**Swarm training quadcopter**

**Why**
- A rental firm supplies fleets of electric quadcopters to schools that teach formation flying. Students land hard, and crews pack and unpack daily.
- We need 300 a year. The price is in the middle of the market; days off hire cost the firm more than the purchase.

**Flight**
- 1,400 mm between opposite rotors, with 30-inch propellers, to suit the course's formation spacing.
- Payload 4 kg. Hover with payload at no more than half of full thrust.
- 16 kg ready to fly, without payload.
- 27 minutes of hover without payload, at 1,800 W.
- Satellite positioning, a radio link between aircraft, and a camera that looks from level to straight down.

**Must fit**
- The firm's batteries: 44.4 V, 22 Ah, 132 × 206 × 92 mm, 5 kg, with a 200 A fuse.
- Its payload units: four M4 screws on 150 × 48 mm, a foot of 160 × 60 mm, 250 mm deep, and an M8 four-pole plug for power and CAN.

**Handling**
- Packs, legs and aerials on, into a van bay of 900 × 900 × 750 mm.
- One person makes it ready in 5 minutes without tools.
- No rotor may turn until someone arms the aircraft by hand.
- Landings of 3 g with payload, all on one side.
- Light rain and wet grass.
- Propellers and legs are replaced on site with hand tools.

**Making**
- The maker is a small metal and plastics shop.
- It can't cut carbon sheet, and moulds glass-filled but not carbon-filled plastics.

---

I start with weight, because everything else hangs on it. My parts count comes to about 18.3 kg, an estimate until one is weighed, so with payload the aircraft weighs 22.3 kg, or 219 N. I expect 130 N from a 30-inch propeller at 4,400 rpm. A 3 g landing on one side puts 656 N on that side's legs.

## Getting 1,400 mm into a 900 mm bay

Neighbouring motors stand 990 mm apart. With 89 mm motors, rigid arms need 1,079 mm even with the blades off, so the arms must part or fold. Loose arms would pack well, but each needs a power contact for 48 A that crews would plug daily, and arms get lost. Arms that fold upwards put the thrust's whole moment on a latch, since thrust turns them about their own pin. Arms that fold downwards load it with their own weight in every hard landing, and drop when unlocked.

I therefore set the pins upright. Thrust can't open such a hinge. Each pin stands 319 mm out and 27 mm beside the arm's axis, and the arm swings 125 degrees clockwise, so the four wrap round the body. The blades fold back along their arms. Packed, the aircraft measures about 790 × 765 mm, and 644 mm to the top of the taller antenna.

## The joint in the arm

Full thrust bends the joint by 130 N × 352 mm = 46 N m. I don't let the hinge carry that. A threaded sleeve, M50 × 2, draws the arm's flange onto a cone and a flat face on the body side. The pin is waisted so that the link floats, and cone and face alone locate the locked arm. Seven turns free the sleeve. A sprung catch drops into one of 48 notches in its end, so vibration can't unscrew it.

Hand torque of about 4 N m gives only a few hundred newtons of preload. Keeping the face shut all round would take some 4 kN (2 × 46 N m over the ring's 22 mm radius). Even hover needs 1.4 kN, so the thread's tension side works directly in every flight. That stays open: stiffness and wear need a test, and if either fails, a lever clamp must supply the 4 kN. The pin is a weak spot too: a shove of 50 N at the motor, against the folded stop, puts about 3.6 kN on it and can bend it. Crews pack daily, so a stop further out from the pin must take that load before release.

Beyond the joint the arm is bought carbon tube, 40 × 37 mm. At the mouth of its socket it sees 130 N × 303 mm = 39 N m, which is 23 MPa. Inboard is a 6061 tube of 2 mm wall. Its weakest place is the 9 mm cable hole 177 mm out, with 68 N m and about 40 MPa.

## Rotors

The motor drives the propeller directly. At 120 rpm per volt, 4,400 rpm takes 36.7 V of back EMF. Winding and controller drop 2.9 V, and battery and leads 3.4 V, so 1.4 V is left of 44.4 V. A winding of 100 rpm per volt would need 44 V and never get there. The price is that full thrust fades once the pack falls below about 43 V. Full thrust takes about 56 A × 36.7 V / 461 rad/s = 4.5 N m, and the motor's peak is 5.5 N m. Hover with payload needs 42% of that thrust, so roughly 1.9 N m against 2.5 N m rated. Two 12 × 24 × 6 mm bearings sit in one bore of the stator's tower, whose lip takes the thrust. The speed controller lies in the pod below, on an aluminium cover that cools it.

Each blade is glass-filled nylon moulded over an aluminium eye. At about 76 g it pulls 2,300 N at top speed (0.076 kg × 0.143 m × 461² rad²/s²). The eye swings on a steel bush between a 9 mm hub plate and an upper yoke, both in 7075. Glass-filled nylon is less stiff than carbon-filled, so the blade is thick. I estimate flutter from about 4,800 rpm, only 9% above top speed; a spin test must come before any flight. That is too little, so the speed controllers stop at 4,100 rpm, which leaves 17% and 113 N of thrust (130 N × (4,100/4,400)²). The sums for strength, voltage and torque keep 4,400 rpm and 130 N.

## Body and legs

Two aluminium plates, 3 mm below and 2 mm above, hold the arms between extruded clamps. Carbon sheet would be lighter, but the shop can't cut it. A moulded shell and canopy close the body, with a lip seal at their seam.

A leg under each motor would be simple, but two of them would take 328 N each in the hard landing and bend the fold joints by 328 N × 352 mm = 115 N m, two and a half times the flight load. The legs go on the body instead: two skids, each on two struts splayed 19.5 degrees. A strut is 20 mm tube of 1.5 mm wall. At its socket's mouth, 328 N × 147 mm = 48 N m gives about 130 MPa, leaving out the help of the cross braces; at the upper rung's bolt holes the nominal stress is about the same. The 6061 yields near 240 MPa.

The battery box hangs between the legs, 320 mm above the ground, which leaves 70 mm under the deepest payload. The pack slides in from the rear between two rails and under a foam-lined hoop. A strap and a latched door hold it.

## Power, signals and cables

Hover draws about 43 A and 4,400 rpm about 225 A. That would exceed the pack's 200 A fuse, which could then blow in flight and drop the aircraft. At 4,100 rpm it is about 182 A (225 A × (4,100/4,400)³), and each speed controller is limited to 48 A from the battery, 192 A in all. Electronics and payload add about 3 A. That is within 3% of the fuse's rating, so its curve when warm must be checked, and the limit lowered if it can blow. Two copper bars of 32 mm² lead from the battery socket to a power board, which feeds each arm through an 80 A fuse. The plug hangs outside the door and is the isolator. A button on the nose arms the aircraft; until it is pressed the flight controller keeps all four drives off. Pressing it puts a hand between the propellers, so the drives then stay off until a start command comes by radio.

The arms' leads run inside the tubes. Folding draws out 55 mm, and a loose coil in each inner tube holds 70 mm. The flight controller floats on four soft dampers, because the rotors shake the frame at 42 Hz in hover. Radios, computer, camera, antennas, controllers and connectors are bought.

## How it is made

At 300 aircraft, flat parts are cut by laser and bent where needed, with no tooling. Arm parts come to 1,200 a year, which suits turning and milling from bar. The body's arm clamps and the sleeves start as extrusions, because their profile is constant. Moulds pay for the shell, the canopy, the blades and the leg clamps, whose halves are identical; these parts get 1 degree of draft.

Assembly grows from the lower plate: legs, shell, lower clamps, battery box and power board, then the inner arm tubes and upper clamps. Each link is screwed to its arm while the arm's end sits on its own cone, so no tolerance chain reaches the joint. The arms' power leads are plugged while the frame is open from above; then come the upper deck, the leads that rise to it, propellers and canopy. On site, a propeller comes off as a balanced unit by four M3 screws, and a leg frame by its clamp screws and cross bolts, once its upper rung and the braces are undone.

## Check against the brief

- **Diagonal and propellers:** met, 1,400 mm and 30 inches.
- **Hover thrust with payload:** to be tested on a bench; 219 N of 452 N is 48%, too near the limit for an estimated thrust.
- **Mass:** missed, about 18.3 kg against 16 kg. Aluminium plates and thick blades are part of the price. At least 0.8 kg must come out of the pods, hinge sockets and plates, with their strength worked out anew; will the buyer take the other 1.5 kg?
- **Hover power:** missed by my estimate, about 1,900 W (43 A × 44.4 V) against 1,800 W, because of the mass. At 17.5 kg it falls to about 1,780 W (1,900 W × (17.5/18.3)^1.5), so close that the lightened aircraft must be measured in hover.
- **Hover time:** to be tested. At 1,900 W 27 minutes take nearly 90% of the pack, which leaves little reserve.
- **Battery, payload mount and depth:** met; the hoop leaves 138 × 103 mm for the pack's 132 × 92 mm, the M4 nuts lie on 150 × 48 mm, and 70 mm stays free below.
- **Payload plug:** an M8 four-pole socket with CAN is fitted, but the firm must confirm that its units take 44.4 V, 2 A.
- **Positioning, radio and camera:** fitted; the camera tilts from 20 degrees up to 90 down, met.
- **Packed size:** met, 790 × 765 × 644 mm in 900 × 900 × 750 mm.
- **Five minutes without tools:** unfolding, locking and fitting the battery need no tool, but the payload's M4 screws may, so the payload must travel screwed on; the time is to be tested.
- **Arming by hand:** met by the nose button.
- **3 g landing:** the struts' nominal 130 MPa is under the 240 MPa yield, but the upper rung's bolt holes see about 300 MPa at their edges (3 × 38 N m / 375 mm³), so fatigue must be worked out and the wall thickened if it falls short; skids, sockets, moulded clamps, plates and battery box are to be tested.
- **Rain and wet grass:** to be tested. The canopy seam and phase contacts are protected, but the vents, arm ports and battery box stay open, so the power board must be lacquered.
- **Replacement on site:** met with hand tools; the legs are the slower job.
- **Price:** not costed; parts and moulds must be priced before release.
- **Shop limits:** met; no carbon sheet is cut, and the nylon is glass-filled.
- **Volume:** not shown; the machine hours for 300 aircraft have to be worked out.

## Open points

The model that follows doesn't have the lighter parts or the new fold stop yet. Its release waits for:
- these parts, and the buyer's answer on mass and payload voltage
- the blades' spin test, and the other tests and sums named above

design.py (build123d, millimetres) builds the pieces and their assembly, and ends with product, the parts list, where each made piece names the folder of its shop programs. Its other words: bodies: what moves as one, the first standing still; joins: how the copies of a body hold; joints: a tree, each at 0 in the pose drawn; stops: copies that meet at the end of a range; springs: their two ends; cables: drawn only; order: each copy with the way it comes from, and how far; show: about six seconds of the product at work; carries: the load of its use; yearly: how many are made in a year; spec: the ratings, loads, sizes and flows of such a product; drives: what moves each axis; tools: tool points with their payload; balances: it walks, flies, swims or balances. Part 1 of 4:

FILE: design.py
"""Swarm training quadcopter: 1400 mm X frame, four folding arms, 30 inch folding propellers."""
import functools
import math

from build123d import *


def sin(degrees):
    return math.sin(math.radians(degrees))


def cos(degrees):
    return math.cos(math.radians(degrees))


def tan(degrees):
    return math.tan(math.radians(degrees))


def polar(radius, degrees):
    return radius * cos(degrees), radius * sin(degrees)


def aim(point, out):
    """A place whose z axis points along out: the mouth of a hole, or the seat of a screw's head."""
    return Location(Plane(point, z_dir=out))


def corners(x, y):
    return [(x, y), (-x, y), (-x, -y), (x, -y)]


UP, DOWN = (0, 0, 1), (0, 0, -1)
FLIP = Rot(180, 0, 0)
FROM_BASE = (Align.CENTER, Align.CENTER, Align.MIN)
FROM_TOP = (Align.CENTER, Align.CENTER, Align.MAX)

# ---- Standard sizes
PITCH = {3: 0.5, 4: 0.7, 5: 0.8, 6: 1}  # ISO metric coarse
CLEAR = {3: 3.4, 4: 4.5, 5: 5.5, 6: 6.6}
CLINCH_HOLE, CLINCH_SHANK = {3: 4.2, 4: 5.4}, 0.9
DRILL_POINT = 118
TAPPING_D, TAPPING_PILOT, TAPPING_CLEAR = 2.9, 2.4, 3.2
BEARING_BORE, BEARING_D, BEARING_W = 12, 24, 6  # 6901
DAMPER_D, DAMPER_H, DAMPER_THREAD = 10, 15, 4
BLADE_DISC, HINGE_DISC = (8.2, 16, 0.4, 0.9), (6.2, 12.5, 0.7, 1)  # disc springs DIN 2093 C16 and A12.5: bore, diameter, thickness, height
DOWEL_D, DOWEL_L, DOWEL_TIGHT = 3, 8, 2.98  # ISO 2338, and its reamed hole
DRAFT = 1

# ---- Layout: heights in the body and the arms are measured from the plane of the arm axes
ARM_Z = 508
ARM_ANGLES = (45, 135, 225, 315)
ARM_NAMES = ("rear right", "rear left", "front left", "front right")
ROTOR_R = 700
ROTOR_ANGLES = (121, 55, 121, 60)
TUBE_D = 40

# ---- Centre frame
DECK_Z, UPPER_T = 24, 2
FLOOR_Z, LOWER_T = -38, 3
BELLY_Z = FLOOR_Z - LOWER_T
DECK_TOP = DECK_Z + UPPER_T
UPPER_PLAN = (128, 160, 151)  # half width, half length, distance of the four slanted sides
CLAMP_R, CLAMP_L, CLAMP_W, CLAMP_WALL, CLAMP_POST, CLAMP_CROWN, CLAMP_GAP = 90, 40, 60, 2.5, 9, 14, 0.4
CLAMP_BOLTS = corners(13, (CLAMP_W - CLAMP_POST) / 2)
CLAMP_WEB, CLAMP_THREAD, DECK_SCREWS = 12, 12, [(0, y) for _, y in CLAMP_BOLTS[::2]]
DOUBLER_T, DOUBLER_X, DOUBLER_W, DOUBLER_TOE, DOUBLER_WINDOW = 5, (70, 110, 122), 63, -10, (83, 14, 30)
CRADLE_H = -FLOOR_Z - DOUBLER_T
POST_D, POST_AT, KEY_WAY_D = 8, corners(75, 100), 8
SOCKET_Y, SOCKET_BODY, SOCKET_SCREW, SOCKET_DROP, SOCKET_BARB = 145, (44, 20), 28, 14, 0.7  # the plug hangs outside the battery door
PLUG_H, PLUG_NOSE, PLUG_BOOT = 20, 10, (15, 24, -11)  # boots: diameter, reach and height
TRAY_SIZE, TRAY_T, TRAY_DAMPERS, TRAY_WINDOW, TRAY_SINK = (76, 100), 3, corners(14, 25), (44, 28), 6.72  # ISO 10642 M3
COMPUTER_Y, RADIO_Y, MODULE_X, MODULE_SCREW = -108, 112, 102, 32
WINDOW_X, WINDOW = 62, (26, 44)
BOARD_PLAN, BOARD_T, BOARD_Z, BOARD_HOLES, OUTLET_R = (66, 68, 63), 2, -27, corners(49, 20), 46
BOARD_TOP = BOARD_Z + BOARD_T
BUS_X, BUS_W, BUS_T, BUS_END, TERMINAL_THREAD = 11, 16, 2, 34, 10
FIVE_VOLT_X, TWELVE_VOLT_X, TWELVE_VOLT_Y, PAYLOAD_FEED_Y, OUTLET_PITCH = 60, (-5, 5, 15), -63, 18, 7.2
OUTLET_PINS, LEAD_HOLE = [(0, side * OUTLET_PITCH / 2) for side in (1, -1)], 4.5
GROMMET_AT, GROMMET_D, GROMMET_BORE = (18, -120), 9, 5.8
PAYLOAD_AT, PAYLOAD_D = (-96, 0), 8  # M8 sensor socket

# ---- Body shell and canopy
SHELL_WALL = 2.5
SHELL_FOOT, SHELL_BELT, BELT_Z, SHELL_TOP_Z = (119, 163, 143), (133.5, 166, 156.5), -8, 46
SHELL_CORNER, SHELL_LAP = 5, 5
SHELL_SCREWS = corners(106, 28) + corners(44, 146)
BOSS_D, BOSS_H = 6.5, 11
PORT_D, PORT_RING_D, PORT_R = 41, 47, 163
VENT_W, VENT_PITCH, VENT_COUNT, VENT_TOP, VENT_IN = 3.5, 10.5, 7, -10, 4
SIDE_VENT_COUNT, SIDE_VENT_TOP = 4, -16
RECESS, NOSE_RECESS = 0.8, [(37, -40), (38, -15), (50, -11), (51, -40)]
PORT_RECESS = [(26.5, -40), (27.5, -3), (38, -3), (39, -40)]
FLANK_RECESS = [(24, -40), (30, -2), (40, 6), (68, 6), (69, -40)]  # the rear edge has draft
CANOPY_WALL, CANOPY_EDGE_R, GASKET_SQUEEZE = 2.2, 4, 0.8
CANOPY_PLAN = (138.5, 170.5, 161.5)
SEAM = [(-200, 2.5), (-163, 2.5), (-135, 29), (-84, 29), (-62, 37), (89, 28), (200, 28)]  # y and z of the canopy's lower edge
CROWN_Z = 81
ROOF_ACROSS = [((-170, 44), (-50, CROWN_Z)), ((-50, CROWN_Z), (50, CROWN_Z)), ((50, CROWN_Z), (170, 44))]
ROOF_SIDES = [((93, -133, 55), (137, -88, 58), (68, -45, CROWN_Z)),
              ((137, -88, 60), (137, 89, 40), (66, 0, CROWN_Z)),
              ((137, 89, 40), (56, 170, 43), (50, 45, CROWN_Z))]
CANOPY_POSTS = [(side * x, y, high) for x, y, high in ((47, -147, 20), (120, 70, 15)) for side in (1, -1)]
WELL_D = 7

# ---- Arm fold: lengths from the joint face
JOINT_R = 348
STUB_WALL, STUB_R = 2, CLAMP_R - CLAMP_L / 2
HINGE_X, HINGE_D, HINGE_FLOOR, HINGE_BORE, BOND = -91, 46, -43, 34, 0.3  # a glue line of 0.15 round a tube as it is sold
HINGE_BEAD = (48, 3)  # round the socket's mouth
STUB_L = JOINT_R + HINGE_FLOOR - STUB_R
HINGE_SCREW_X, GLUE_HOLE_X, GLUE_HOLE_D = (-79, -50), (-79, -64.5, -50), 5
BLOCK_X, BLOCK_Y, BLOCK_H, BLOCK_D, LUG_R = (-42, -18), (-35, 31.5), 40, 51, 8
LOCK_D, LOCK_PITCH, LOCK_L, LOCK_RELIEF, LOCK_TURNS = 50, 2, 13, 47, 7  # M50 x 2
LOCK_ALLOWANCE = 0.12  # the socket's thread is cut so much under, and the sleeve's so much over; of the 0.24 their coats take up 0.16
CONE_D, CONE_L, CONE_SEAT, CONE_PLAY = 41, 2.5, 3, 0.06  # centres the arm
PIN_AT, PIN_D, PIN_PLAY, PIN_HEAD, PIN_L, PIN_THREAD = (-29, -27), 6, 0.03, (12, 11.5), 40.5, 10
PIN_WAIST = 5.8  # lets the link float 0.1 each way, so that cone and joint face alone seat the locked arm
KEY_Z, KEYWAY = 15.5, (3.1, 1.5)  # a dowel in the upper lug keeps the pin from turning
FOLD = 125
LINK_H, LINK_EYE, LINK_Y, LINK_NECK, LINK_HEEL, LINK_PLAY = 20, 7, (6, 17), 13, (3, 9), 0.5
LINK_SCREWS, LINK_THREAD = [(-14, 4.5), (-14, -4.5)], 10
BUSH_D, BUSH_L, LINING = 8, 8, (8.2, 14, 1)
SLOT_Z, SLOT_BACK = (-LINK_H / 2 - LINING[2], LINK_H / 2 + LINING[2] + 0.2), 7.5
HINGE_GAP = 1.55  # two disc springs in series press with 670 N; the linings, at a friction of 0.4, then hold 2.9 N m
END_FLANGE, END_D, END_L, END_WALL, END_STEP, END_BORE, END_PIN_X, END_PIN_HOLE = (47.5, 6), 44, 49, 7, (38.8, 9), 18, 40, 4.05
CONDUIT_D, CONDUIT_X = 13, (-90, 14)
GUARD_R, GUARD_GRIP, GUARD_NOTCH = (100, 182), 10, (16.5, 4)  # a second conduit lies fast in the stub, up to beyond the mast
WAVE_SPRING = (44.4, 47.4, 1.5)  # behind the flange; it lies flat under 180 N, before the sleeve is hand-tight
SLEEVE_X, SLEEVE_D, SLEEVE_ROOT, SLEEVE_RING, SLEEVE_NECK, SLEEVE_TAIL = (-13, 47), 56, 54, 7, (44.2, 17), 50
SLEEVE_PADS, SLEEVE_RIBS, RIB_PITCH, SLEEVE_PILOT = 6, 5, 10.5, (50.6, 2)
GRIP_FROM, GRIP_PITCH, GRIP_COUNT, GRIP_GROOVE = -5, 5, 9, (54.4, 1.1)  # rings across the ribs: diameter and width
SEAL_X, SEAL_GROOVE = 12.5, (46.4, 2)  # for O-ring 44 x 1.5
NOTCHES, NOTCH_DEEP = 48, 1.5  # square vees, 0.04 of the sleeve's travel apart
CATCH_AT, CATCH_Y, CATCH_T, CATCH_HUB, CATCH_SWING, CATCH_PIVOT, CATCH_THREAD_L = (-22.5, 10), 25.3, 4, 5.5, 10, 4, 6.5
CATCH_SHOULDER, CATCH_WASHER, CATCH_STUD = 5, (4.3, 9, 0.8), (4, -33)  # ISO 7089 M4
SPRING_AT, SPRING_FLOOR, SPRING_HOLE, SPRING_D, SPRING_WIRE, SPRING_FREE = (27.9, -12), -39, 5, 4.6, 0.6, 19.5  # 8 N
SPRING_L = CATCH_AT[0] - CATCH_HUB / cos(CATCH_SWING) + (CATCH_AT[1] - SPRING_AT[1] - SPRING_D / 2) * tan(CATCH_SWING) - SPRING_FLOOR

# ---- Motor pod: lengths from the rotor axis
POD_D, POD_Z, POD_CHAMFER = 88.6, (-17, 9), 1.5
POD_MOUTH, POD_FLOOR, POD_NECK, POD_W, POD_UNDER, POD_HUMP, POD_BLEND, POD_CORNER, POD_FILLET = -95, -55, -53, 54, -22, 46, 15, 12, 6.5
CHEEK_Z, CHEEK_END, CHEEK_D = 19, -37, 91
POD_PIN_X, POD_CLAMP_X, POD_CLAMP_Y, POD_SEAT_D, POD_CLAMP_THREAD, POD_BORE = (-85, -66), (-88, -74), 23.5, 6.2, 9, TUBE_D + 0.15
SLIT_W, POD_SLIT = 1.5, (-72, 38, 40)  # end of the saw's path and its diameter
POD_PANELS, POD_PANEL_Z, POD_PANEL_DEEP = [(-84.5, -77.5), (-70.5, -57)], (-9, 6), 1.2
RIM_NOTCH = (20, 2.2, 3)  # beside each cover screw: diameter, depth and height
ROOM_D, ROOM_TOP, LOBE_D, COVER_SCREW_R, COVER_D, COVER_T, COVER_THREAD = 82, 5, 11, 37.5, 84, 1.5, 7
PASSAGE_D, PASSAGE_L, PASSAGE_Z = 19, 17, -5.5  # an XT60 plug passes it
PHASE_X, PHASE_PLUG, PHASE_PLAY, PHASE_PIN, PHASE_PITCH = 31, (23, 8), 0.3, (4, 8), 7.5
BOOT_WALL, BOOT_FLOOR, BOOT_GRIP, BOOT_SQUEEZE = 2, 3, (0.4, 1), (0.5, 1.2)  # grip on pins and plug; squeeze of floor and rim
ESC_X, ESC_D, ESC_H, ESC_PEG, ESC_PEGS = 7, 56, 12, 3, [(0, 20), (0, -20)]
LAMP_X, LAMP_STEM, LAMP_CAP = -34, 8, (18, 13, -5)  # diameter, height, offset from the stem
TUBE_WALL, TUBE_R = 1.5, JOINT_R + END_STEP[1]
TUBE_L = ROTOR_R + POD_FLOOR - TUBE_R
STATOR_D, STATOR_BORE, STATOR_Z, STATOR_H, STATOR_SLOTS, POLES = 81, 42, 13, 20, 36, 40
TOWER_Z, TOWER_FLANGE, TOWER_LIP, TOWER_SCREW_R, TOWER_THREAD = (8, 35), 48, 21, 17, 11
POD_REGISTER = TOWER_FLANGE + 0.05
BEARING_Z = (TOWER_Z[0], STATOR_Z + STATOR_H - BEARING_W)
RING_Z, RING_BORE = (10, 36), 85.6
CAP_TOP, CAP_SPIGOT, CAP_UNDER, CAP_BORE, CAP_DISH, CAP_VENTS = 42, 2.5, 36.5, 15, (38, 78, 3), (6, 29.5, 11, 28)
SHAFT_HEAD, SHAFT_THREAD, SHAFT_END = (19, 3), 11, BEARING_Z[0] + 0.5
SHAFT_WASHER = (5.3, 15, 2)  # DIN 7349 M5: it bridges the shaft's end, from the screw's head to the inner ring

# ---- Propeller
PIVOT_R, HUB_SCREW_R, HUB_REGISTER, YOKE_HOLE = 28, 12.5, SHAFT_HEAD[0] + 0.05, 5.3
HUB_T, HUB_END, HUB_D, YOKE_T, YOKE_END, YOKE_RIB, BRIDGE = 9, 22, 35, 4, 24, (34, 10, 2.5), (6, 22)
WAIST = (24.4, 11.2, 3.2)  # length, width and radius: the hub screws and their key pass beside it
ROOT_D, ROOT_T, NECK_W, NECK_L, NECK_BLEND, WASHER_T, BLADE_BUSH, BLADE_SWING = 30, 12, 20, 16, 8, 1, 8, 100
EYE_D, EYE_BORE, EYE_COLLAR = 14, BLADE_BUSH + 0.03, (18, 7)  # a metal eye is moulded into the root
BLADE_Z = CAP_TOP + HUB_T + WASHER_T + ROOT_T / 2
DISC_GAP = 1.2  # two disc springs in series press with 95 to 160 N in a gap of 1.5 to 0.9
YOKE_Z = BLADE_Z + ROOT_T / 2 + WASHER_T + DISC_GAP
BLADE_EDGE, ROOT_SKIN, ROOT_GROOVE, GROOVE_FROM = 0.8, 3.5, 3.8, -12
ROOT_GROOVES = [[(13, side * 5), (19, side * 3.6), end] for side, end in ((1, (54, 10)), (-1, (40, -14)))]
SHANK_POCKET = [(20, -0.2), (42, -7), (62, 3), (44, 2.3)]
BLADE_ROWS = [  # from the pivot; leading and trailing edge across; their heights; thickness; thickness at the edges, where it is more
    (NECK_L, NECK_W / 2, -NECK_W / 2, 0, 0, ROOT_T, ROOT_T), (29, 11.6, -14.8, 1.3, -2.5, 9.2, 7.2), (42, 15, -24.8, 4.1, -7.7, 7.6, 3.3),
    (55, 17.8, -33, 6.5, -12, 6.6, 1.2), (68, 19, -36, 7.5, -13.3, 6.3), (105, 20, -34.7, 8.5, -11, 5.9), (150, 19, -30, 9, -6.5, 5.3),
    (205, 17, -24, 9, -1.5, 4.5), (265, 14.3, -18.5, 9, 2.3, 3.5), (332, 10, -13, 9, 5.5, 2.3), (340, 8.8, -12.3, 8.9, 5.8, 2.1),
    (347, 5.3, -11.4, 8.4, 6.1, 1.8), (353, -2, -10, 7.5, 6.5, 1.3)]
BLADE_LENGTHS = (BLADE_ROWS[:5], BLADE_ROWS[4:10], BLADE_ROWS[9:])  # shank, span and tip

# ---- Masts and aerials
MAST_R, MAST_W, MAST_RING, MAST_EAR, MAST_SCREW, MAST_PAD = 177, 16, 47, (61, 10), 26.5, (20, 31)
DISC_STEM_D, DISC_STEM, HELIX_STEM_D, HELIX_STEM = 16, 61, 13, 45
STEM_BORE, STEM_SEAT, STEM_PLAY, STEM_END, STEM_FLAT, STUB_HOLE = 7, 11, 0.05, 9, 4.7, 9  # a spigot with a flat at each end
MAST_SET_Z = 27.5
SMA_D, SMA_L, SMA_NUT, WHIP_Z, WHIP_Y, WHIP_OUT, WHIP_L = 6.35, 11, 2, 14, 50, 22, 144  # SMA, 1/4-36
AERIAL_X, AERIAL_Z, AERIAL_L, AERIAL_SPLAY = 40, 10, 70, 45  # the control receiver's two, on the tail, splayed clear of the plug
BUTTON_D, BUTTON_AT = 7, (56, -28)  # across the front left face, and height

# ---- Landing gear
SKID_X, SKID_Z, SKID_L, LEG_D, LEG_WALL, SPLAY, STRUT_Y, STRUT_L = 277, 15, 468, 20, 1.5, 19.5, 66, 460
LEG_L = (ARM_Z + BELLY_Z - SKID_Z) / cos(SPLAY)
LEG_TOP_X = SKID_X - LEG_L * sin(SPLAY)
COLLAR_D, COLLAR_L, HALF_GAP, HALF_T = 25, 22, 0.3, 3.8
COLLAR_FLAT, CROSS_HOLE = 12.1, 3.2  # an M3 bolt on two flats goes through each collar and its strut
RUNG_AT, RUNG_H = (171, 345), 16
TEE_L, TEE_H, TEE_SCREW, TEE_FLOOR, TEE_BOSS = 46, 33, 17.5, 12, 10
FOOT_D, FOOT_L, FOOT_END, FOOT_GROOVES, FOOT_GRIP, FOOT_BOSS = 30, 46, 4, (13, 28), 0.3, (15, 1)
LEG_SOCKET_L, LEG_EAR, LEG_EAR_W, LEG_SCREWS, LEG_THREAD = 38, [(-46, 2), (-24, -30), (-12, -38)], 13, (20, 38), 10
LEG_CLAMPS, LEG_BORE, LEG_BOLT_Z = [(-17.5, -28), (-19.5, -18)], LEG_D + 0.1, -24
LEG_SLIT, LEG_RELIEF = (-22.5, -40, 63), (-6.5, -10, 3)  # end of the saw's path and its diameter; end and width of the cross slot

# ---- Battery box and camera
BOX_W, BOX_L, BOX_H, BOX_Z, BOX_T, BOX_LIP, PANEL_LAP = 171, 264, 120, 320, 1.5, 20, 20
PANEL_Y, PANEL_SCREW_Y, PANEL_SCREW_Z = 135, 123, (22, 98)
BOX_SLOT, BOX_SLOT_PITCH, BOX_SLOT_L, BOX_SLOT_STEP, BOX_SLOT_ANGLE = 7, 14, 38, 44, 45
BRACE_T, BRACE_Y, BRACE_DEEP, BRACE_HEEL, BRACE_SEAT, BRACE_SCREW = 2, 58, 15, 20, 80, (72, 46)
BATTERY, PAD_T, STRAP_Y, STRAP_W, STRAP_T = (132, 206, 92), 3, 80, 20, 1.2
FUSE_BOX, FUSE_BOX_Y = (60, 30, 16), -20  # on the battery
HOOP_W, HOOP_FOOT, HOOP_ROOM, HOOP_SCREWS = 26, 10.5, (3, 11), corners(77.5, STRAP_Y)  # room beside and above the battery
GUIDE_Z, GUIDE_END, GUIDE_FLARE, RAMP, LEAD_IN, LINER = (20, 36), 108, 25, (110, 20), 30, (100, 15)
STOP_PAD, STOP_Z = (100, 40, 31), 50
DOOR_PIVOT, DOOR_SILL, DOOR_GAP, DOOR_NOTCH, DOOR_SWING, DOOR_SHOULDER = (126, 10), 21, 0.6, (110, 20), 186, 3
LATCH_AT, LATCH_HOLE, LATCH_PRESS = (PANEL_SCREW_Y, PANEL_SCREW_Z[1]), 8, 0.04
LATCH_PIN, LATCH_COLLAR, LATCH_BARREL, LATCH_STROKE = 6, (7, 1), (10.5, 7), 5
PAYLOAD_NUTS = corners(75, 24)  # four M4 on 150 x 48
NOSE_W, NOSE_Y = 132, -206
NOSE_DAMPERS = [(-57, -198), (0, -198), (57, -198), (0, -172)]
SHELF_T, SHELF_FRONT, SHELF_SIDE, SHELF_BACK, GUSSET = 1.5, (46, -245), (66, -189), (20, -164), (6, 29)
SHELF_Z = ARM_Z + BELLY_Z - DAMPER_H
CAMERA_Y, CAMERA_Z, CAMERA_SCREW = -228, 407, 10


# ---------------------------------------------------------------- features
def point_length(d):
    return d / 2 / tan(DRILL_POINT / 2)


class Drilled(BasePartObject):
    """A hole with a flat end, or one that runs through, down from the current places."""

    def __init__(self, d, depth):
        super().__init__(Solid.make_cylinder(d / 2, depth, Plane(origin=(0, 0, -depth))), mode=Mode.SUBTRACT)


class Tapped(BasePartObject):
    """A blind thread, drilled three pitches and a half deeper."""

    def __init__(self, d, depth):
        core, deep = d - PITCH[d], depth + 3.5 * PITCH[d]
        outline = [(0, 0, 0), (d / 2, 0, 0), (d / 2, 0, -depth), (core / 2, 0, -depth), (core / 2, 0, -deep), (0, 0, -deep - point_length(core))]
        super().__init__(Solid.revolve(Face(Wire.make_polygon(outline)), 360, Axis.Z), mode=Mode.SUBTRACT)


class Turned(BasePartObject):
    """A turned shape from its diameters and their places along the axis."""

    def __init__(self, profile, axis=Axis.Z, mode=Mode.ADD):
        outline = [(d / 2, 0, at) if axis == Axis.Z else (at, 0, d / 2) for d, at in profile]
        super().__init__(Solid.revolve(Face(Wire.make_polygon(outline)), 360, axis), mode=mode)


def bend_axis(plane, a, b, t, angle):
    a, b = plane.from_local_coords(a), plane.from_local_coords(b)
    return Axis(a + plane.z_dir * (2 * t if angle > 0 else -t), (a - b) * angle)


class Bend(BasePartObject):
    """A bend, inside radius t, up (or down, if its angle is negative) from the edge a to b of the sheet on the plane; the sheet lies to the left of the edge."""

    def __init__(self, plane, a, b, t, angle=90):
        edge = [plane.from_local_coords((*p, z)) for p, z in ((a, 0), (b, 0), (b, t), (a, t))]
        super().__init__(Solid.revolve(Face(Wire.make_polygon(edge)), abs(angle), bend_axis(plane, a, b, t, angle)))


def folded(plane, a, b, t, angle=90):
    """The plane of the flange beyond that bend: it is sketched as if it lay flat against the edge."""
    axis = bend_axis(plane, a, b, t, angle)
    turn = Axis((0, 0, 0), axis.direction), abs(angle)
    return Plane(axis.position + (plane.origin - axis.position).rotate(*turn), plane.x_dir.rotate(*turn), plane.z_dir.rotate(*turn))


def beside(a, b, along, out):
    """A point so far along the edge a to b, and so far out to its right."""
    way = (Vector(b) - Vector(a)).normalized()
    return a[0] + way.X * along + way.Y * out, a[1] + way.Y * along - way.X * out


def outline(points):
    """A face inside the points, whichever way they run round."""
    area = sum(p[0] * q[1] - q[0] * p[1] for p, q in zip(points, points[1:] + points[:1]))
    return Face(Wire.make_polygon(points if area > 0 else points[::-1]))


def near(vertices, points):
    return [min(vertices, key=lambda v: math.hypot(v.X - x, v.Y - y)) for x, y in points]


def octagon(plan, inset=0.0):
    w, l, s = plan[0] - inset, plan[1] - inset, (plan[2] - inset) * math.sqrt(2)
    return [(w, w - s), (w, s - w), (s - l, l), (l - s, l), (-w, s - w), (-w, w - s), (l - s, -l), (s - l, -l)]


def on_arms(points):
    """Points along and across an arm, on all four."""
    return [(x * cos(a) - y * sin(a), x * sin(a) + y * cos(a)) for a in ARM_ANGLES for x, y in points]


def cross(radius):
    return [polar(radius, 45 + 90 * k) for k in range(4)]


# ---------------------------------------------------------------- centre frame
CLAMP_HOLES = on_arms([(CLAMP_R + x, y) for x, y in CLAMP_BOLTS])
KEY_HOLES, DECK_HOLES = on_arms([(CLAMP_R, 0)]), on_arms([(CLAMP_R, y) for _, y in DECK_SCREWS])
LEG_HOLES = [p for back in LEG_SCREWS for p in corners(LEG_TOP_X - back, STRUT_Y)]
SOCKET_HOLES = [(side * SOCKET_SCREW, SOCKET_Y) for side in (1, -1)]
TERMINALS = [(side * BUS_X, SOCKET_Y) for side in (1, -1)]
MODULE_HOLES = [(side * MODULE_SCREW, y) for y in (COMPUTER_Y, RADIO_Y) for side in (1, -1)]


def make_lower_plate():
    """Floor of the centre frame, with ears for the legs and a nose for the camera."""
    with BuildPart() as plate:
        with BuildSketch() as plan:
            Polygon(*octagon(SHELL_FOOT), align=None)
            Rectangle(NOSE_W, -NOSE_Y, align=(Align.CENTER, Align.MAX))
            with Locations((0, STRUT_Y), (0, -STRUT_Y)):
                Rectangle(2 * LEG_TOP_X + COLLAR_D + 3, COLLAR_D + 1)
            fillet(plan.vertices(), 2.5)
            with Locations(CLAMP_HOLES + LEG_HOLES):
                Circle(CLEAR[4] / 2, mode=Mode.SUBTRACT)
            with Locations(POST_AT):
                Circle(CLINCH_HOLE[4] / 2, mode=Mode.SUBTRACT)
            with Locations(SHELL_SCREWS + NOSE_DAMPERS + SOCKET_HOLES):
                Circle(CLEAR[3] / 2, mode=Mode.SUBTRACT)
            with Locations((0, SOCKET_Y)):
                RectangleRounded(SOCKET_BODY[0] + 2 * SOCKET_BARB + 1, SOCKET_BODY[1] + 1, 2.5, mode=Mode.SUBTRACT)
            RectangleRounded(66, 66, 14, rotation=45, mode=Mode.SUBTRACT)  # lightening windows
            with Locations((0, -106)):
                RectangleRounded(64, 62, 12, mode=Mode.SUBTRACT)
            with Locations((84, 0), (-84, 0)):
                RectangleRounded(44, 44, 10, mode=Mode.SUBTRACT)
        extrude(amount=LOWER_T)
    return plate.part


def make_upper_plate():
    """Deck for the electronics, with windows for the cables."""
    with BuildPart() as plate:
        with BuildSketch() as plan:
            Polygon(*octagon(UPPER_PLAN), align=None)
            fillet(plan.vertices(), 6)
            with Locations(DECK_HOLES):
                Circle(CLEAR[4] / 2, mode=Mode.SUBTRACT)
            with Locations(CLAMP_HOLES + KEY_HOLES):  # the heads of the clamp bolts and key screws pass through
                Circle(4.25, mode=Mode.SUBTRACT)
            with Locations(TRAY_DAMPERS + MODULE_HOLES + [post[:2] for post in CANOPY_POSTS]):
                Circle(CLEAR[3] / 2, mode=Mode.SUBTRACT)
            with GridLocations(0, 2 * TRAY_DAMPERS[0][1] - 2, 1, 3):
                RectangleRounded(*TRAY_WINDOW, 10, mode=Mode.SUBTRACT)
            with Locations((WINDOW_X, 0), (-WINDOW_X, 0)):
                RectangleRounded(*WINDOW, 8, mode=Mode.SUBTRACT)
            with Locations((0, COMPUTER_Y), (0, RADIO_Y)):
                RectangleRounded(48, 44, 10, mode=Mode.SUBTRACT)
            with PolarLocations(128, 4, ARM_ANGLES[0]):
                RectangleRounded(28, 44, 10, mode=Mode.SUBTRACT)
        extrude(amount=UPPER_T)
    return plate.part


def clamp_section(high, crown):
    """Half a ring round the stub between two posts, with a crown for the key screw."""
    with BuildSketch() as section:
        Circle(TUBE_D / 2 + CLAMP_WALL)
        with Locations([(y, 0) for _, y in CLAMP_BOLTS[::2]]):
            Rectangle(CLAMP_POST, high, align=(Align.CENTER, Align.MIN))
        if crown:
            Rectangle(CLAMP_CROWN, high, align=(Align.CENTER, Align.MIN))
        with Locations((0, CLAMP_GAP)):
            Rectangle(CLAMP_W - 2, CLAMP_WEB, align=(Align.CENTER, Align.MIN))
            Rectangle(2 * CLAMP_W, CLAMP_W, align=(Align.CENTER, Align.MAX), mode=Mode.SUBTRACT)
        Circle(TUBE_D / 2, mode=Mode.SUBTRACT)
        fillet([v for v in section.vertices() if abs(math.hypot(v.X, v.Y) - TUBE_D / 2 - CLAMP_WALL) < 0.01], 1)
    return section.sketch


def make_upper_clamp():
    """Extruded saddle over the stub"""
    with BuildPart() as clamp:
        with BuildSketch(Plane.YZ):
            add(clamp_section(DECK_Z, True))
        extrude(amount=CLAMP_L / 2, both=True)
        with Locations([(x, y, DECK_Z) for x, y in CLAMP_BOLTS]):
            Drilled(CLEAR[4], DECK_Z)
        with Locations([(x, y, DECK_Z) for x, y in DECK_SCREWS]):
            Tapped(4, CLAMP_THREAD)
        with Locations((0, 0, DECK_Z)):
            Drilled(4, 6)
    return clamp.part


def make_lower_clamp():
    """Extruded cradle under the stub, tapped from both sides; drawn with its posts up"""
    with BuildPart() as clamp:
        with BuildSketch(Plane.YZ):
            add(clamp_section(CRADLE_H, False))
        extrude(amount=CLAMP_L / 2, both=True)
        with Locations([aim((x, y, z), out) for x, y in CLAMP_BOLTS for z, out in ((CRADLE_H, UP), (CLAMP_GAP, DOWN))]):
            Tapped(4, CLAMP_THREAD)
    return clamp.part


def make_leg_doubler():
    """Lies under a lower clamp, along its arm, and takes a leg's bending moment from its two screws to the clamp's four"""
    (heel, side, toe), half = DOUBLER_X, DOUBLER_W / 2
    leg = [Vector(LEG_TOP_X - back, STRUT_Y).rotate(Axis.Z, -ARM_ANGLES[0]) for back in LEG_SCREWS]
    with BuildPart() as doubler:
        with BuildSketch() as plan:
            add(outline([(heel, -half), (toe, -half), (toe, DOUBLER_TOE), (side, 10), (side, half), (heel, half)]))
            fillet(plan.vertices(), 5)
            with Locations([(CLAMP_R + x, y) for x, y in CLAMP_BOLTS] + leg):
                Circle(CLEAR[4] / 2, mode=Mode.SUBTRACT)
            with Locations((DOUBLER_WINDOW[0], 0)):
                RectangleRounded(*DOUBLER_WINDOW[1:], 6, mode=Mode.SUBTRACT)
        extrude(amount=DOUBLER_T)
    return doubler.part


def make_controller_tray():
    """Floats under the flight controller. Its dampers stand close in and its mass lies far out, so it rocks as slowly as it bounces"""
    with BuildPart() as tray:
        with BuildSketch():
            RectangleRounded(*TRAY_SIZE, 7)
            RectangleRounded(*TRAY_WINDOW, 10, mode=Mode.SUBTRACT)
        extrude(amount=TRAY_T)
        with Locations([(x, y, TRAY_T) for x, y in TRAY_DAMPERS]):
            CounterSinkHole(CLEAR[3] / 2, TRAY_SINK / 2, counter_sink_angle=90)
    return tray.part


def make_power_board():
    """Shares the battery's current among the four arms, and makes 5 V and 12 V, each twice"""
    with BuildPart() as board:
        with BuildSketch():
            Polygon(*octagon(BOARD_PLAN), align=None)
            with Locations(BOARD_HOLES):
                Circle(TAPPING_CLEAR / 2, mode=Mode.SUBTRACT)
            with Locations(on_arms([(OUTLET_R, y) for _, y in OUTLET_PINS])):
                Circle(LEAD_HOLE / 2, mode=Mode.SUBTRACT)
        extrude(amount=BOARD_T)
    return board.part


def make_bus_bar():
    """32 mm2 of copper from a terminal of the battery socket to its land on the power board"""
    with BuildPart() as bar:
        with BuildSketch():
            with Locations((0, BUS_W / 2)):
                RectangleRounded(BUS_W, SOCKET_Y - BUS_END + BUS_W / 2, 2, align=(Align.CENTER, Align.MAX))
            Circle(CLEAR[6] / 2, mode=Mode.SUBTRACT)
        extrude(amount=BUS_T)
    return bar.part


# ---------------------------------------------------------------- shell and canopy
def under_seam(lift=0.0):
    """All that lies below the seam between canopy and shell, raised by lift."""
    with BuildPart() as below:
        with BuildSketch(Plane.YZ):
            add(outline([(y, z + lift) for y, z in SEAM] + [(SEAM[-1][0], -80), (SEAM[0][0], -80)]))
        extrude(amount=SEAM[-1][0], both=True)
    return below.part


@functools.cache
def shell_form(inset=0.0):
    """The eight-sided tub, so far inside its skin: upright above the belt and drawn in below it."""
    flare = (SHELL_TOP_Z - BELT_Z) * tan(DRAFT)
    foot = [f + (b - f) * inset / (BELT_Z - FLOOR_Z) for f, b in zip(SHELL_FOOT, SHELL_BELT)]
    with BuildPart() as form:
        for z, plan in ((FLOOR_Z + inset, foot), (BELT_Z, SHELL_BELT), (SHELL_TOP_Z, [b + flare for b in SHELL_BELT])):
            with BuildSketch(Plane.XY.offset(z)) as ring:
                Polygon(*octagon(plan, inset), align=None)
                fillet(ring.vertices(), SHELL_CORNER - inset)
        loft(ruled=True)
    return form.part


def shell_bosses():
    """Bosses on the floor"""
    with BuildPart() as bosses:
        with BuildSketch(Plane.XY.offset(FLOOR_Z + SHELL_WALL / 2)):
            with Locations(SHELL_SCREWS + BOARD_HOLES):
                Circle(BOSS_D / 2)
        extrude(amount=BOSS_H - SHELL_WALL / 2, taper=DRAFT)
    return bosses.part


def shell_openings():
    """Vents in the nose and the flanks, and windows in the floor for the clamps and the sockets."""
    with BuildPart() as openings:
        with BuildSketch(Plane.XY.offset(FLOOR_Z - 1)):
            with Locations((0, VENT_IN - SHELL_FOOT[1])):
                with GridLocations(VENT_PITCH, 0, VENT_COUNT, 1):
                    Rectangle(VENT_W + 0.5, 14, align=(Align.CENTER, Align.MAX))
        extrude(amount=VENT_TOP - FLOOR_Z + 1, taper=DRAFT)
        with BuildSketch(Plane.XY.offset(FLOOR_Z - 1)):
            with Locations((SHELL_FOOT[0] + 8, 0), (-SHELL_FOOT[0] - 8, 0)):
                with GridLocations(0, VENT_PITCH, 1, SIDE_VENT_COUNT):
                    Rectangle(2 * (8 + VENT_IN), VENT_W + 0.5)
        extrude(amount=SIDE_VENT_TOP - FLOOR_Z + 1, taper=DRAFT)
        with BuildSketch(Plane.XY.offset(FLOOR_Z - 1)):
            with PolarLocations(STUB_R - 2, 4, ARM_ANGLES[0]):
                RectangleRounded(66, DOUBLER_W + 3, 5, align=(Align.MIN, Align.CENTER))
            with Locations((0, SOCKET_Y)):
                RectangleRounded(2 * SOCKET_SCREW + 14, SOCKET_BODY[1] + 6, 3)
            with Locations(GROMMET_AT):
                Circle(GROMMET_D / 2)
            with Locations(PAYLOAD_AT):
                Circle(PAYLOAD_D / 2 + 0.1)
        extrude(amount=SHELL_WALL + 2)
    return openings.part


def shell_recesses():
    """Shallow panels on each side of the nose's vents and of each arm port, and under the whips; they run out at the foot, where the mould leaves."""
    with BuildPart() as recesses:
        with BuildSketch(Plane.XZ.offset(SHELL_FOOT[1] - 9)):
            for side in (1, -1):
                add(outline([(side * x, z) for x, z in NOSE_RECESS]))
        extrude(amount=20)
        for side in (1, -1):
            with BuildSketch(Plane.YZ.offset(side * (SHELL_FOOT[0] - 3))):
                add(outline(FLANK_RECESS))
            extrude(amount=side * 20)
        for angle in ARM_ANGLES:
            with BuildSketch(Plane.YZ.rotated((0, 0, angle)).offset(SHELL_FOOT[2] - 3)):
                for side in (1, -1):
                    add(outline([(side * across, z) for across, z in PORT_RECESS]))
            extrude(amount=20)
        add(shell_form(RECESS), mode=Mode.SUBTRACT)
    return recesses.part


def port_ring():
    """The raised ring round a stub, along x."""
    with BuildPart() as ring:
        Turned([(0, PORT_R - 20), (PORT_RING_D + 0.7, PORT_R - 20), (PORT_RING_D, PORT_R), (0, PORT_R)], Axis.X)
    return ring.part


def port_bore():
    with BuildPart() as bore:
        Turned([(0, PORT_R - 22), (PORT_D - 0.4, PORT_R - 22), (PORT_D + 0.4, PORT_R + 1), (0, PORT_R + 1)], Axis.X)
    return bore.part


SHELL_PILOTS = [aim((x, y, FLOOR_Z), DOWN) for x, y in SHELL_SCREWS] + [aim((x, y, BOARD_Z), UP) for x, y in BOARD_HOLES]
WHIP_X = SHELL_BELT[0] + (WHIP_Z - BELT_Z) * tan(DRAFT)
WHIP_SEATS = [Pos(side * WHIP_X, WHIP_Y, WHIP_Z) * Rot(0, 0, turn) * Rot(0, 90 + DRAFT, 0) for side, turn in ((1, 0), (-1, 180))]
AERIAL_SEATS = [Pos(side * AERIAL_X, SHELL_BELT[1] + (AERIAL_Z - BELT_Z) * tan(DRAFT), AERIAL_Z) * Rot(0, 0, 90) * Rot(0, 90 + DRAFT, 0) for side in (1, -1)]
SMA_SEATS = WHIP_SEATS + AERIAL_SEATS
NOSE_LEAN = math.degrees(math.atan2(SHELL_BELT[2] - SHELL_FOOT[2], BELT_Z - FLOOR_Z))
BUTTON_SEAT = Rot(0, 0, ARM_ANGLES[2]) * Pos(SHELL_FOOT[2] + (BUTTON_AT[1] - FLOOR_Z) * tan(NOSE_LEAN), *BUTTON_AT) * Rot(0, 90 + NOSE_LEAN, 0)
SHELL_HOLES = [(seat, SMA_D + 0.15) for seat in SMA_SEATS] + [(BUTTON_SEAT, BUTTON_D + 0.2)]


def shell_outside():
    with BuildPart() as outside:
        add(shell_form())
        with PolarLocations(0, 4, ARM_ANGLES[0]):
            add(port_ring())
    return outside.part


def shell_moulding():
    with BuildPart() as shell:
        add(shell_outside())
        add(shell_form(SHELL_WALL), mode=Mode.SUBTRACT)
        add(under_seam(SHELL_LAP), mode=Mode.INTERSECT)
        add(shell_bosses())
        add(shell_openings(), mode=Mode.SUBTRACT)
        add(shell_recesses(), mode=Mode.SUBTRACT)
        with PolarLocations(0, 4, ARM_ANGLES[0]):
            add(port_bore(), mode=Mode.SUBTRACT)
        with Locations(SHELL_PILOTS):
            Drilled(TAPPING_PILOT, BOSS_H - 2)
    return shell.part


def make_body_shell():
    with BuildPart() as shell:
        add(shell_moulding())
        for seat, d in SHELL_HOLES:
            with Locations(seat * Pos(0, 0, 1)):
                Drilled(d, SHELL_WALL + 2)
    return shell.part


def facet(a, b, c):
    normal = (Vector(b) - Vector(a)).cross(Vector(c) - Vector(a))
    return Plane(a, z_dir=normal if normal.Z > 0 else -normal)


@functools.cache
def canopy_form(inset=0.0):
    """An eight-sided block under nine roof facets, so far inside its skin."""
    roof = [facet((0, *a), (1, *a), (0, *b)) for a, b in ROOF_ACROSS]
    roof += [facet(*[(side * x, y, z) for x, y, z in points]) for points in ROOF_SIDES for side in (1, -1)]
    with BuildPart() as form:
        with BuildSketch():
            Polygon(*octagon(CANOPY_PLAN, inset), align=None)
        extrude(amount=CROWN_Z + 10, taper=DRAFT)
        for plane in roof:
            split(bisect_by=plane.offset(-inset), keep=Keep.BOTTOM)
        fillet([e for e in form.edges() if e.center().Z > 1], CANOPY_EDGE_R - inset)
    return form.part


def canopy_bosses():
    with BuildPart() as bosses:
        for x, y, high in CANOPY_POSTS:
            with Locations((x, y, DECK_TOP + high)):
                Cone(WELL_D / 2 + 1.5, WELL_D / 2 + 2, 14, align=FROM_BASE)
        add(canopy_form(CANOPY_WALL / 2), mode=Mode.INTERSECT)
    return bosses.part


def canopy_wells():
    with BuildPart() as wells:
        for x, y, high in CANOPY_POSTS:
            with Locations((x, y, DECK_TOP + high)):
                Turned([(0, 0), (CLEAR[3], 0), (CLEAR[3], CANOPY_WALL), (WELL_D, CANOPY_WALL), (WELL_D + 0.6, 16), (0, 16)])
    return wells.part


def make_canopy():
    with BuildPart() as canopy:
        add(canopy_form())
        add(canopy_form(CANOPY_WALL), mode=Mode.SUBTRACT)
        add(under_seam(), mode=Mode.SUBTRACT)
        add(canopy_bosses())
        add(canopy_wells(), mode=Mode.SUBTRACT)
    return canopy.part


def make_gasket():
    """Sponge lip seal that sheds rain at the shell's rim, while the vents and arm ports below it stay open."""
    with BuildPart() as gasket:
        add(canopy_form(CANOPY_WALL - GASKET_SQUEEZE))
        add(under_seam(SHELL_LAP - 0.5), mode=Mode.INTERSECT)
        add(under_seam(0.5), mode=Mode.SUBTRACT)
        add(shell_form(), mode=Mode.SUBTRACT)
    return gasket.part


# ---------------------------------------------------------------- arm and fold
def both_sides(places, radius):
    return [aim((x, side * radius, 0), (0, side, 0)) for x in places for side in (1, -1)]


STUB_KEYS = [aim((CLAMP_R - STUB_R, 0, side * TUBE_D / 2), (0, 0, side)) for side in (1, -1)]
STUB_OUTLET = aim((MAST_R - STUB_R, 0, TUBE_D / 2), UP)
STUB_PINS = both_sides([JOINT_R + x - STUB_R for x in HINGE_SCREW_X], TUBE_D / 2)


def make_stub():
    """The mast's cable enters by the top hole; the rear stubs are turned over, and drain by it."""
    with BuildPart() as stub:
        with BuildSketch(Plane.YZ):
            Circle(TUBE_D / 2)
            Circle(TUBE_D / 2 - STUB_WALL, mode=Mode.SUBTRACT)
        extrude(amount=STUB_L)
        with Locations(STUB_KEYS):
            Drilled(4.1, 5)
        with Locations(STUB_OUTLET):
            Drilled(STUB_HOLE, 5)
        with Locations(STUB_PINS):  # the hinge screws' tips back up the bond
            Drilled(3.2, 5)
    return stub.part


HINGE_SCREWS = both_sides(HINGE_SCREW_X, HINGE_D / 2)
GLUE_HOLES = [aim((x, 0, HINGE_D / 2), UP) for x in GLUE_HOLE_X]
CATCH_THREAD = aim((CATCH_AT[0], CATCH_Y, CATCH_AT[1]), (0, 1, 0))
CATCH_PAD_X = CATCH_AT[0] - CATCH_HUB
SLOT_FLOOR = PIN_AT[0] - SLOT_BACK
PIN_KEY = aim((BLOCK_X[0], PIN_AT[1], KEY_Z), (-1, 0, 0))
# Turned outlines: diameter and place along the axis, from the end face inward.
HINGE_TAIL = [(HINGE_BEAD[0] - 1, HINGE_X), (HINGE_BEAD[0], HINGE_X + 0.5), (HINGE_BEAD[0], HINGE_X + HINGE_BEAD[1]), (HINGE_D, HINGE_X + HINGE_BEAD[1] + 2.5),
              (HINGE_D, BLOCK_X[0])]
HINGE_SEAT = [(TUBE_D + BOND + 1, HINGE_X), (TUBE_D + BOND, HINGE_X + 0.5), (TUBE_D + BOND, HINGE_FLOOR), (HINGE_BORE, HINGE_FLOOR)]
LOCK_MALE, LOCK_FEMALE = LOCK_D - LOCK_ALLOWANCE, LOCK_D + LOCK_ALLOWANCE
HINGE_NOSE = [(CONE_D - 2 * CONE_L, CONE_L), (CONE_D, 0), (LOCK_MALE - 2.6, 0), (LOCK_MALE, -1.3), (LOCK_MALE, -LOCK_L), (LOCK_RELIEF, -LOCK_L),
              (LOCK_RELIEF, BLOCK_X[1])]
HINGE_MOUTH = [(HINGE_BORE + 1, CONE_L), (HINGE_BORE, CONE_L - 0.5)]


def hinge_block():
    with BuildSketch() as block:
        with Locations((BLOCK_Y[0], 0)):
            RectangleRounded(BLOCK_Y[1] - BLOCK_Y[0], BLOCK_H, 2, align=(Align.MIN, Align.CENTER))
        Circle(BLOCK_D / 2)
        fillet([v for v in block.vertices() if abs(math.hypot(v.X, v.Y) - BLOCK_D / 2) < 0.01], POD_FILLET)
    return block.sketch


def hinge_plan():
    """Seen from above, the lugs are rounded."""
    with BuildSketch() as plan:
        with Locations((BLOCK_X[0], BLOCK_Y[0])):
            Rectangle(BLOCK_X[1] - BLOCK_X[0], 2 * BLOCK_H, align=Align.MIN)
        fillet(plan.vertices().group_by(Axis.Y)[0], LUG_R)
    return plan.sketch

def make_hinge_socket():
    """Body side of the fold: socket for the stub, lugs for the pin, seat for the catch, thread for the sleeve, cone for the arm."""
    with BuildPart() as socket:
        with BuildSketch(Plane.YZ.offset(BLOCK_X[0])):
            add(hinge_block())
        extrude(amount=BLOCK_X[1] - BLOCK_X[0])
        with BuildSketch():
            add(hinge_plan())
        extrude(amount=BLOCK_D, both=True, mode=Mode.INTERSECT)
        Turned([(0, HINGE_X), *HINGE_TAIL, (HINGE_D, BLOCK_X[1]), *HINGE_NOSE[::-1], (0, CONE_L)], Axis.X)
        Turned([(0, HINGE_X), *HINGE_SEAT, *HINGE_MOUTH[::-1], (0, CONE_L)], Axis.X, Mode.SUBTRACT)
        with Locations((SLOT_FLOOR, 0, SLOT_Z[0])):
            Box(BLOCK_H, BLOCK_H, SLOT_Z[1] - SLOT_Z[0], align=(Align.MIN, Align.MAX, Align.MIN), mode=Mode.SUBTRACT)
        with Locations((CATCH_PAD_X, CATCH_Y, 0)):
            Box(BLOCK_H, 10, BLOCK_D, align=(Align.MIN, Align.MIN, Align.CENTER), mode=Mode.SUBTRACT)
        with Locations((*PIN_AT, BLOCK_H / 2)):
            Drilled(PIN_D, BLOCK_H)
            Drilled(PIN_HEAD[0], BLOCK_H / 2)
        with Locations(PIN_KEY):
            Drilled(DOWEL_TIGHT, PIN_AT[0] - BLOCK_X[0])
        with Locations(aim((CATCH_PAD_X, *SPRING_AT), (1, 0, 0))):
            Drilled(SPRING_HOLE, CATCH_PAD_X - SPRING_FLOOR)
        with Locations(CATCH_THREAD):
            Tapped(3, CATCH_THREAD_L)
        with Locations(HINGE_SCREWS):
            Drilled(3, 5)
        with Locations(GLUE_HOLES):
            Drilled(GLUE_HOLE_D, 5)
    return socket.part


LINK_FOOT = CONE_SEAT - PIN_AT[0]
LINK_THREADS = [aim((LINK_FOOT, y - PIN_AT[1], z), (1, 0, 0)) for y, z in LINK_SCREWS]


def make_hinge_link():
    """Swings through the socket's slot; its heel meets the slot's floor when the arm is folded"""
    stop = polar(SLOT_BACK, 180 + FOLD)
    heel = [(stop[0] + s * cos(FOLD - 90), stop[1] + s * sin(FOLD - 90)) for s in LINK_HEEL]
    leave = math.degrees(math.atan2(heel[0][1], heel[0][0]) - math.acos(LINK_EYE / math.hypot(*heel[0])))
    back = polar(LINK_EYE, 150)
    knee = (back[0] + (LINK_Y[1] - back[1]) / tan(60), LINK_Y[1])
    with BuildPart() as link:
        with BuildSketch() as plan:
            with BuildLine():
                Polyline(polar(LINK_EYE, leave), *heel, (LINK_NECK, LINK_Y[0]), (LINK_FOOT, LINK_Y[0]), (LINK_FOOT, LINK_Y[1]), knee, back)
                ThreePointArc(back, polar(LINK_EYE, 225), polar(LINK_EYE, leave))
            make_face()
            fillet(near(plan.vertices(), [(LINK_NECK, LINK_Y[0]), knee]), 4.5)
            Circle(BUSH_D / 2, mode=Mode.SUBTRACT)
        extrude(amount=LINK_H / 2, both=True)
        with Locations(LINK_THREADS):
            Tapped(4, LINK_THREAD)
    return link.part


PIN_Z, PIN_SHANK, PIN_COLLAR = LINK_H / 2 + LINING[2], PIN_D - PIN_PLAY, PIN_HEAD[0] - PIN_PLAY
PIN_TIP = [(PIN_SHANK - 1.4, -PIN_L), (PIN_SHANK, 0.7 - PIN_L)]
PIN_JOURNAL = [(PIN_SHANK, -2 * PIN_Z), (PIN_WAIST, LINING[2] - 2 * PIN_Z), (PIN_WAIST, 0)]
PIN_TOP = [(PIN_COLLAR, 0), (PIN_COLLAR, PIN_HEAD[1] - 0.5), (PIN_COLLAR - 1, PIN_HEAD[1])]
KEYWAY_TOP = KEY_Z + 1 - PIN_Z


def make_hinge_pin():
    """Its head slides in the upper lug; the nut's disc springs draw it onto the link, and the link onto the lower lug."""
    with BuildPart() as pin:
        Turned([(0, -PIN_L), *PIN_TIP, *PIN_JOURNAL, *PIN_TOP, (0, PIN_HEAD[1])])
        with BuildSketch(Plane.YZ.offset(KEYWAY[1] - PIN_HEAD[0] / 2)):
            SlotCenterToCenter(2 * KEYWAY_TOP, KEYWAY[0], rotation=90)
        extrude(amount=-KEYWAY[1], mode=Mode.SUBTRACT)
    return pin.part


END_SCREWS = [aim((END_WALL, y, z), (1, 0, 0)) for y, z in LINK_SCREWS]
END_PIN = aim((END_PIN_X, 0, END_D / 2), UP)
END_OUTSIDE = [(END_D - 1, END_L), (END_D, END_L - 1.5), (END_D, END_FLANGE[1]), END_FLANGE, (END_FLANGE[0], 0.5), (END_FLANGE[0] - 1, 0)]
END_INSIDE = [(TUBE_D + BOND + 1, END_L), (TUBE_D + BOND, END_L - 0.5), (TUBE_D + BOND, END_STEP[1]), END_STEP, (END_STEP[0], END_WALL),
              (END_BORE + 1, END_WALL), (END_BORE, END_WALL - 0.5)]
END_CONE = [(CONE_D + CONE_PLAY, 0), (CONE_D + CONE_PLAY - 2 * CONE_SEAT, CONE_SEAT), (END_BORE + 1, CONE_SEAT), (END_BORE, CONE_SEAT + 0.5)]


def make_arm_end():
    """Arm side of the fold: the sleeve draws its flange over the socket's cone. The link has 0.25 of room each way in its slot and on its screws:
    it is bedded in retaining compound, and screwed tight while the arm end sits level on the cone."""
    with BuildPart() as end:
        Turned(END_OUTSIDE + END_CONE + END_INSIDE[::-1], Axis.X)
        Box(CONE_SEAT, END_D, LINK_H + LINK_PLAY, align=(Align.MIN, Align.MAX, Align.CENTER), mode=Mode.SUBTRACT)
        with Locations(END_SCREWS):
            Drilled(CLEAR[4], END_WALL)
        with Locations(END_PIN):
            Drilled(END_PIN_HOLE, 4)
    return end.part


SLEEVE_MINOR = LOCK_FEMALE - 1.1 * LOCK_PITCH
SLEEVE_THREAD, SLEEVE_SHOULDER, SLEEVE_BAND = (SLEEVE_X[0] + SLEEVE_PILOT[1], 1), END_FLANGE[1] + WAVE_SPRING[2], SLEEVE_ROOT - 0.4
GRIP_RINGS = [GRIP_FROM + k * GRIP_PITCH for k in range(GRIP_COUNT)]
SLEEVE_MOUTH = [(SLEEVE_D - 1, SLEEVE_X[0]), (SLEEVE_D + 1, SLEEVE_X[0] + 1)]
SLEEVE_BACK = [(SLEEVE_BAND - 1.2, SLEEVE_X[1]), (SLEEVE_BAND, SLEEVE_X[1] - 0.6), (SLEEVE_BAND, SLEEVE_X[1] - SLEEVE_RING),
               (SLEEVE_D + 1, SLEEVE_X[1] - SLEEVE_RING - (SLEEVE_D + 1 - SLEEVE_BAND) / 2)]


def sleeve_section():
    """Six pads of five ribs."""
    points = []
    for pad in range(SLEEVE_PADS):
        for rib in range(SLEEVE_RIBS):
            middle = 360 * pad / SLEEVE_PADS + RIB_PITCH * (rib - (SLEEVE_RIBS - 1) / 2)
            points += [polar(d / 2, middle + off) for d, off in ((SLEEVE_ROOT, -4), (SLEEVE_D, -2.5), (SLEEVE_D, 2.5), (SLEEVE_ROOT, 4))]
    return points


def make_lock_sleeve():
    """A plain pilot leads it onto the thread, and bears the notches for the catch."""
    (start, end), groove, pilot = SLEEVE_X, SEAL_GROOVE, SLEEVE_PILOT[0]
    with BuildPart() as sleeve:
        with BuildSketch(Plane.YZ.offset(start)):
            Polygon(*sleeve_section(), align=None)
        extrude(amount=end - start)
        Turned([(0, start), *SLEEVE_MOUTH, *SLEEVE_BACK[::-1], (0, end)], Axis.X, Mode.INTERSECT)
        Turned([(0, start), (pilot, start), (pilot, SLEEVE_THREAD[0]), *[(LOCK_FEMALE, x) for x in SLEEVE_THREAD], (SLEEVE_MINOR, SLEEVE_THREAD[1]),
                (SLEEVE_MINOR, SLEEVE_SHOULDER), (SLEEVE_NECK[0], SLEEVE_SHOULDER), (SLEEVE_NECK[0], SEAL_X - groove[1] / 2), (groove[0], SEAL_X - groove[1] / 2),
                (groove[0], SEAL_X + groove[1] / 2), (SLEEVE_NECK[0], SEAL_X + groove[1] / 2), SLEEVE_NECK, (SLEEVE_TAIL, SLEEVE_NECK[1]),
                (SLEEVE_TAIL, end), (0, end)], Axis.X, Mode.SUBTRACT)
        with Locations([(x, 0, 0) for x in GRIP_RINGS]):
            Turned([(d, side * GRIP_GROOVE[1] / 2) for d, side in ((GRIP_GROOVE[0], -1), (SLEEVE_D + 1, -1), (SLEEVE_D + 1, 1), (GRIP_GROOVE[0], 1))], Axis.X, Mode.SUBTRACT)
        with Locations([Pos(start, 0, 0) * Rot(360 * k / NOTCHES, 0, 0) * Pos(0, SLEEVE_ROOT / 2, 0) for k in range(NOTCHES)]):
            Box(NOTCH_DEEP * math.sqrt(2), 5, NOTCH_DEEP * math.sqrt(2), rotation=(0, 45, 0), mode=Mode.SUBTRACT)
    return sleeve.part


def make_catch():
    """Rocks on its screw: the tail rests on the pad, the tooth lies in a notch of the sleeve, the hook takes the thumb.
    The tooth's lower flank faces the pivot, so the sleeve ratchets tight and cannot lift it to unscrew."""
    point, tooth, edge, land = SLEEVE_X[0] + NOTCH_DEEP - 0.1 - CATCH_AT[0], -CATCH_AT[1], 7.5, 0.25
    vee = [(edge, tooth - point + edge), (point - land, tooth - land), (point - land, tooth + land), (edge, tooth + point - edge)]
    rocker = (-CATCH_HUB, -CATCH_HUB * tan(CATCH_SWING / 2))
    waist = (rocker[0] + (rocker[1] + 36) * tan(CATCH_SWING), -36)
    hook = [(-15, -36), (-15, -40), (-4, -42), (edge, -40)]
    with BuildPart() as catch:
        with BuildSketch() as plan:
            add(outline([(edge, 7), (-CATCH_HUB, 7), (-CATCH_HUB, 0), polar(CATCH_HUB, 180 + CATCH_SWING), waist, *hook, *vee]))
            fillet(near(plan.vertices(), [(edge, 7), waist, hook[2], hook[3]]), 3)
            fillet(near(plan.vertices(), hook[:2]), 1.5)
            Circle(CATCH_PIVOT / 2 + 0.05, mode=Mode.SUBTRACT)
            with Locations(CATCH_STUD):
                Circle(3 / 2, mode=Mode.SUBTRACT)
        extrude(amount=CATCH_T)
    return catch.part


def make_catch_spring():
    with BuildPart() as spring:
        Turned([(SPRING_D - 2 * SPRING_WIRE, 0), (SPRING_D, 0), (SPRING_D, SPRING_L), (SPRING_D - 2 * SPRING_WIRE, SPRING_L)])
    return spring.part


def make_arm_tube():
    with BuildPart() as tube:
        with BuildSketch(Plane.YZ):
            Circle(TUBE_D / 2)
            Circle(TUBE_D / 2 - TUBE_WALL, mode=Mode.SUBTRACT)
        extrude(amount=TUBE_L)
        with Locations([(ROTOR_R + x - TUBE_R, 0, TUBE_D / 2) for x in POD_PIN_X]):
            Drilled(3.2, 4)
        with Locations((JOINT_R + END_PIN_X - TUBE_R, 0, TUBE_D / 2)):
            Drilled(END_PIN_HOLE, 4)
    return tube.part


# ---------------------------------------------------------------- motor pod
POD_PINS = [aim((x, 0, POD_HUMP / 2), UP) for x in POD_PIN_X]
PASSAGE = aim((POD_FLOOR, 0, PASSAGE_Z), (-1, 0, 0))
POD_CLAMPS = [(x, POD_CLAMP_Y) for x in POD_CLAMP_X]


def pod_plan():
    with BuildSketch() as plan:
        Circle(POD_D / 2)
        Rectangle(-POD_NECK, POD_W, align=(Align.MAX, Align.CENTER))
        fillet([v for v in plan.vertices() if POD_NECK + 1 < v.X < 0], POD_BLEND)
    return plan.sketch


def pod_socket():
    """The tube socket seen from the arm: a round hump on a block."""
    with BuildSketch() as section:
        Circle(POD_HUMP / 2)
        Rectangle(POD_W, POD_W, align=(Align.CENTER, Align.MAX), mode=Mode.SUBTRACT)
        with Locations((0, POD_UNDER)):
            Rectangle(POD_W, POD_Z[1] - POD_UNDER, align=(Align.CENTER, Align.MIN))
        fillet(section.vertices().group_by(Axis.Y)[0], POD_CORNER)
        fillet([v for v in section.vertices() if abs(v.Y - POD_Z[1]) < 0.01 and abs(v.X) < POD_HUMP / 2], POD_FILLET)
    return section.sketch


def pod_room():
    with BuildSketch() as room:
        Circle(ROOM_D / 2)
        with Locations(cross(COVER_SCREW_R + 1)):
            Circle(LOBE_D / 2, mode=Mode.SUBTRACT)
        fillet([v for v in room.vertices() if abs(math.hypot(v.X, v.Y) - ROOM_D / 2) < 0.01 and abs(v.Y) > 1], POD_FILLET)
    return room.sketch


def phase_outline(play=0.0):
    with BuildSketch() as plug:
        with Locations((PHASE_X, 0)):
            SlotOverall(PHASE_PLUG[0] + play, PHASE_PLUG[1] + play, rotation=90)
    return plug.sketch


def pod_panels():
    """Sunk in the socket's sides, between the ribs that hold the clamp screws."""
    with BuildSketch() as panels:
        for a, b in POD_PANELS:
            with Locations((a, POD_PANEL_Z[0])):
                RectangleRounded(b - a, POD_PANEL_Z[1] - POD_PANEL_Z[0], 2.6, align=Align.MIN)
    return panels.sketch


def rim_notches():
    with BuildSketch() as notches:
        with Locations(cross((POD_D + RIM_NOTCH[0]) / 2 - RIM_NOTCH[1])):
            Circle(RIM_NOTCH[0] / 2)
    return notches.sketch
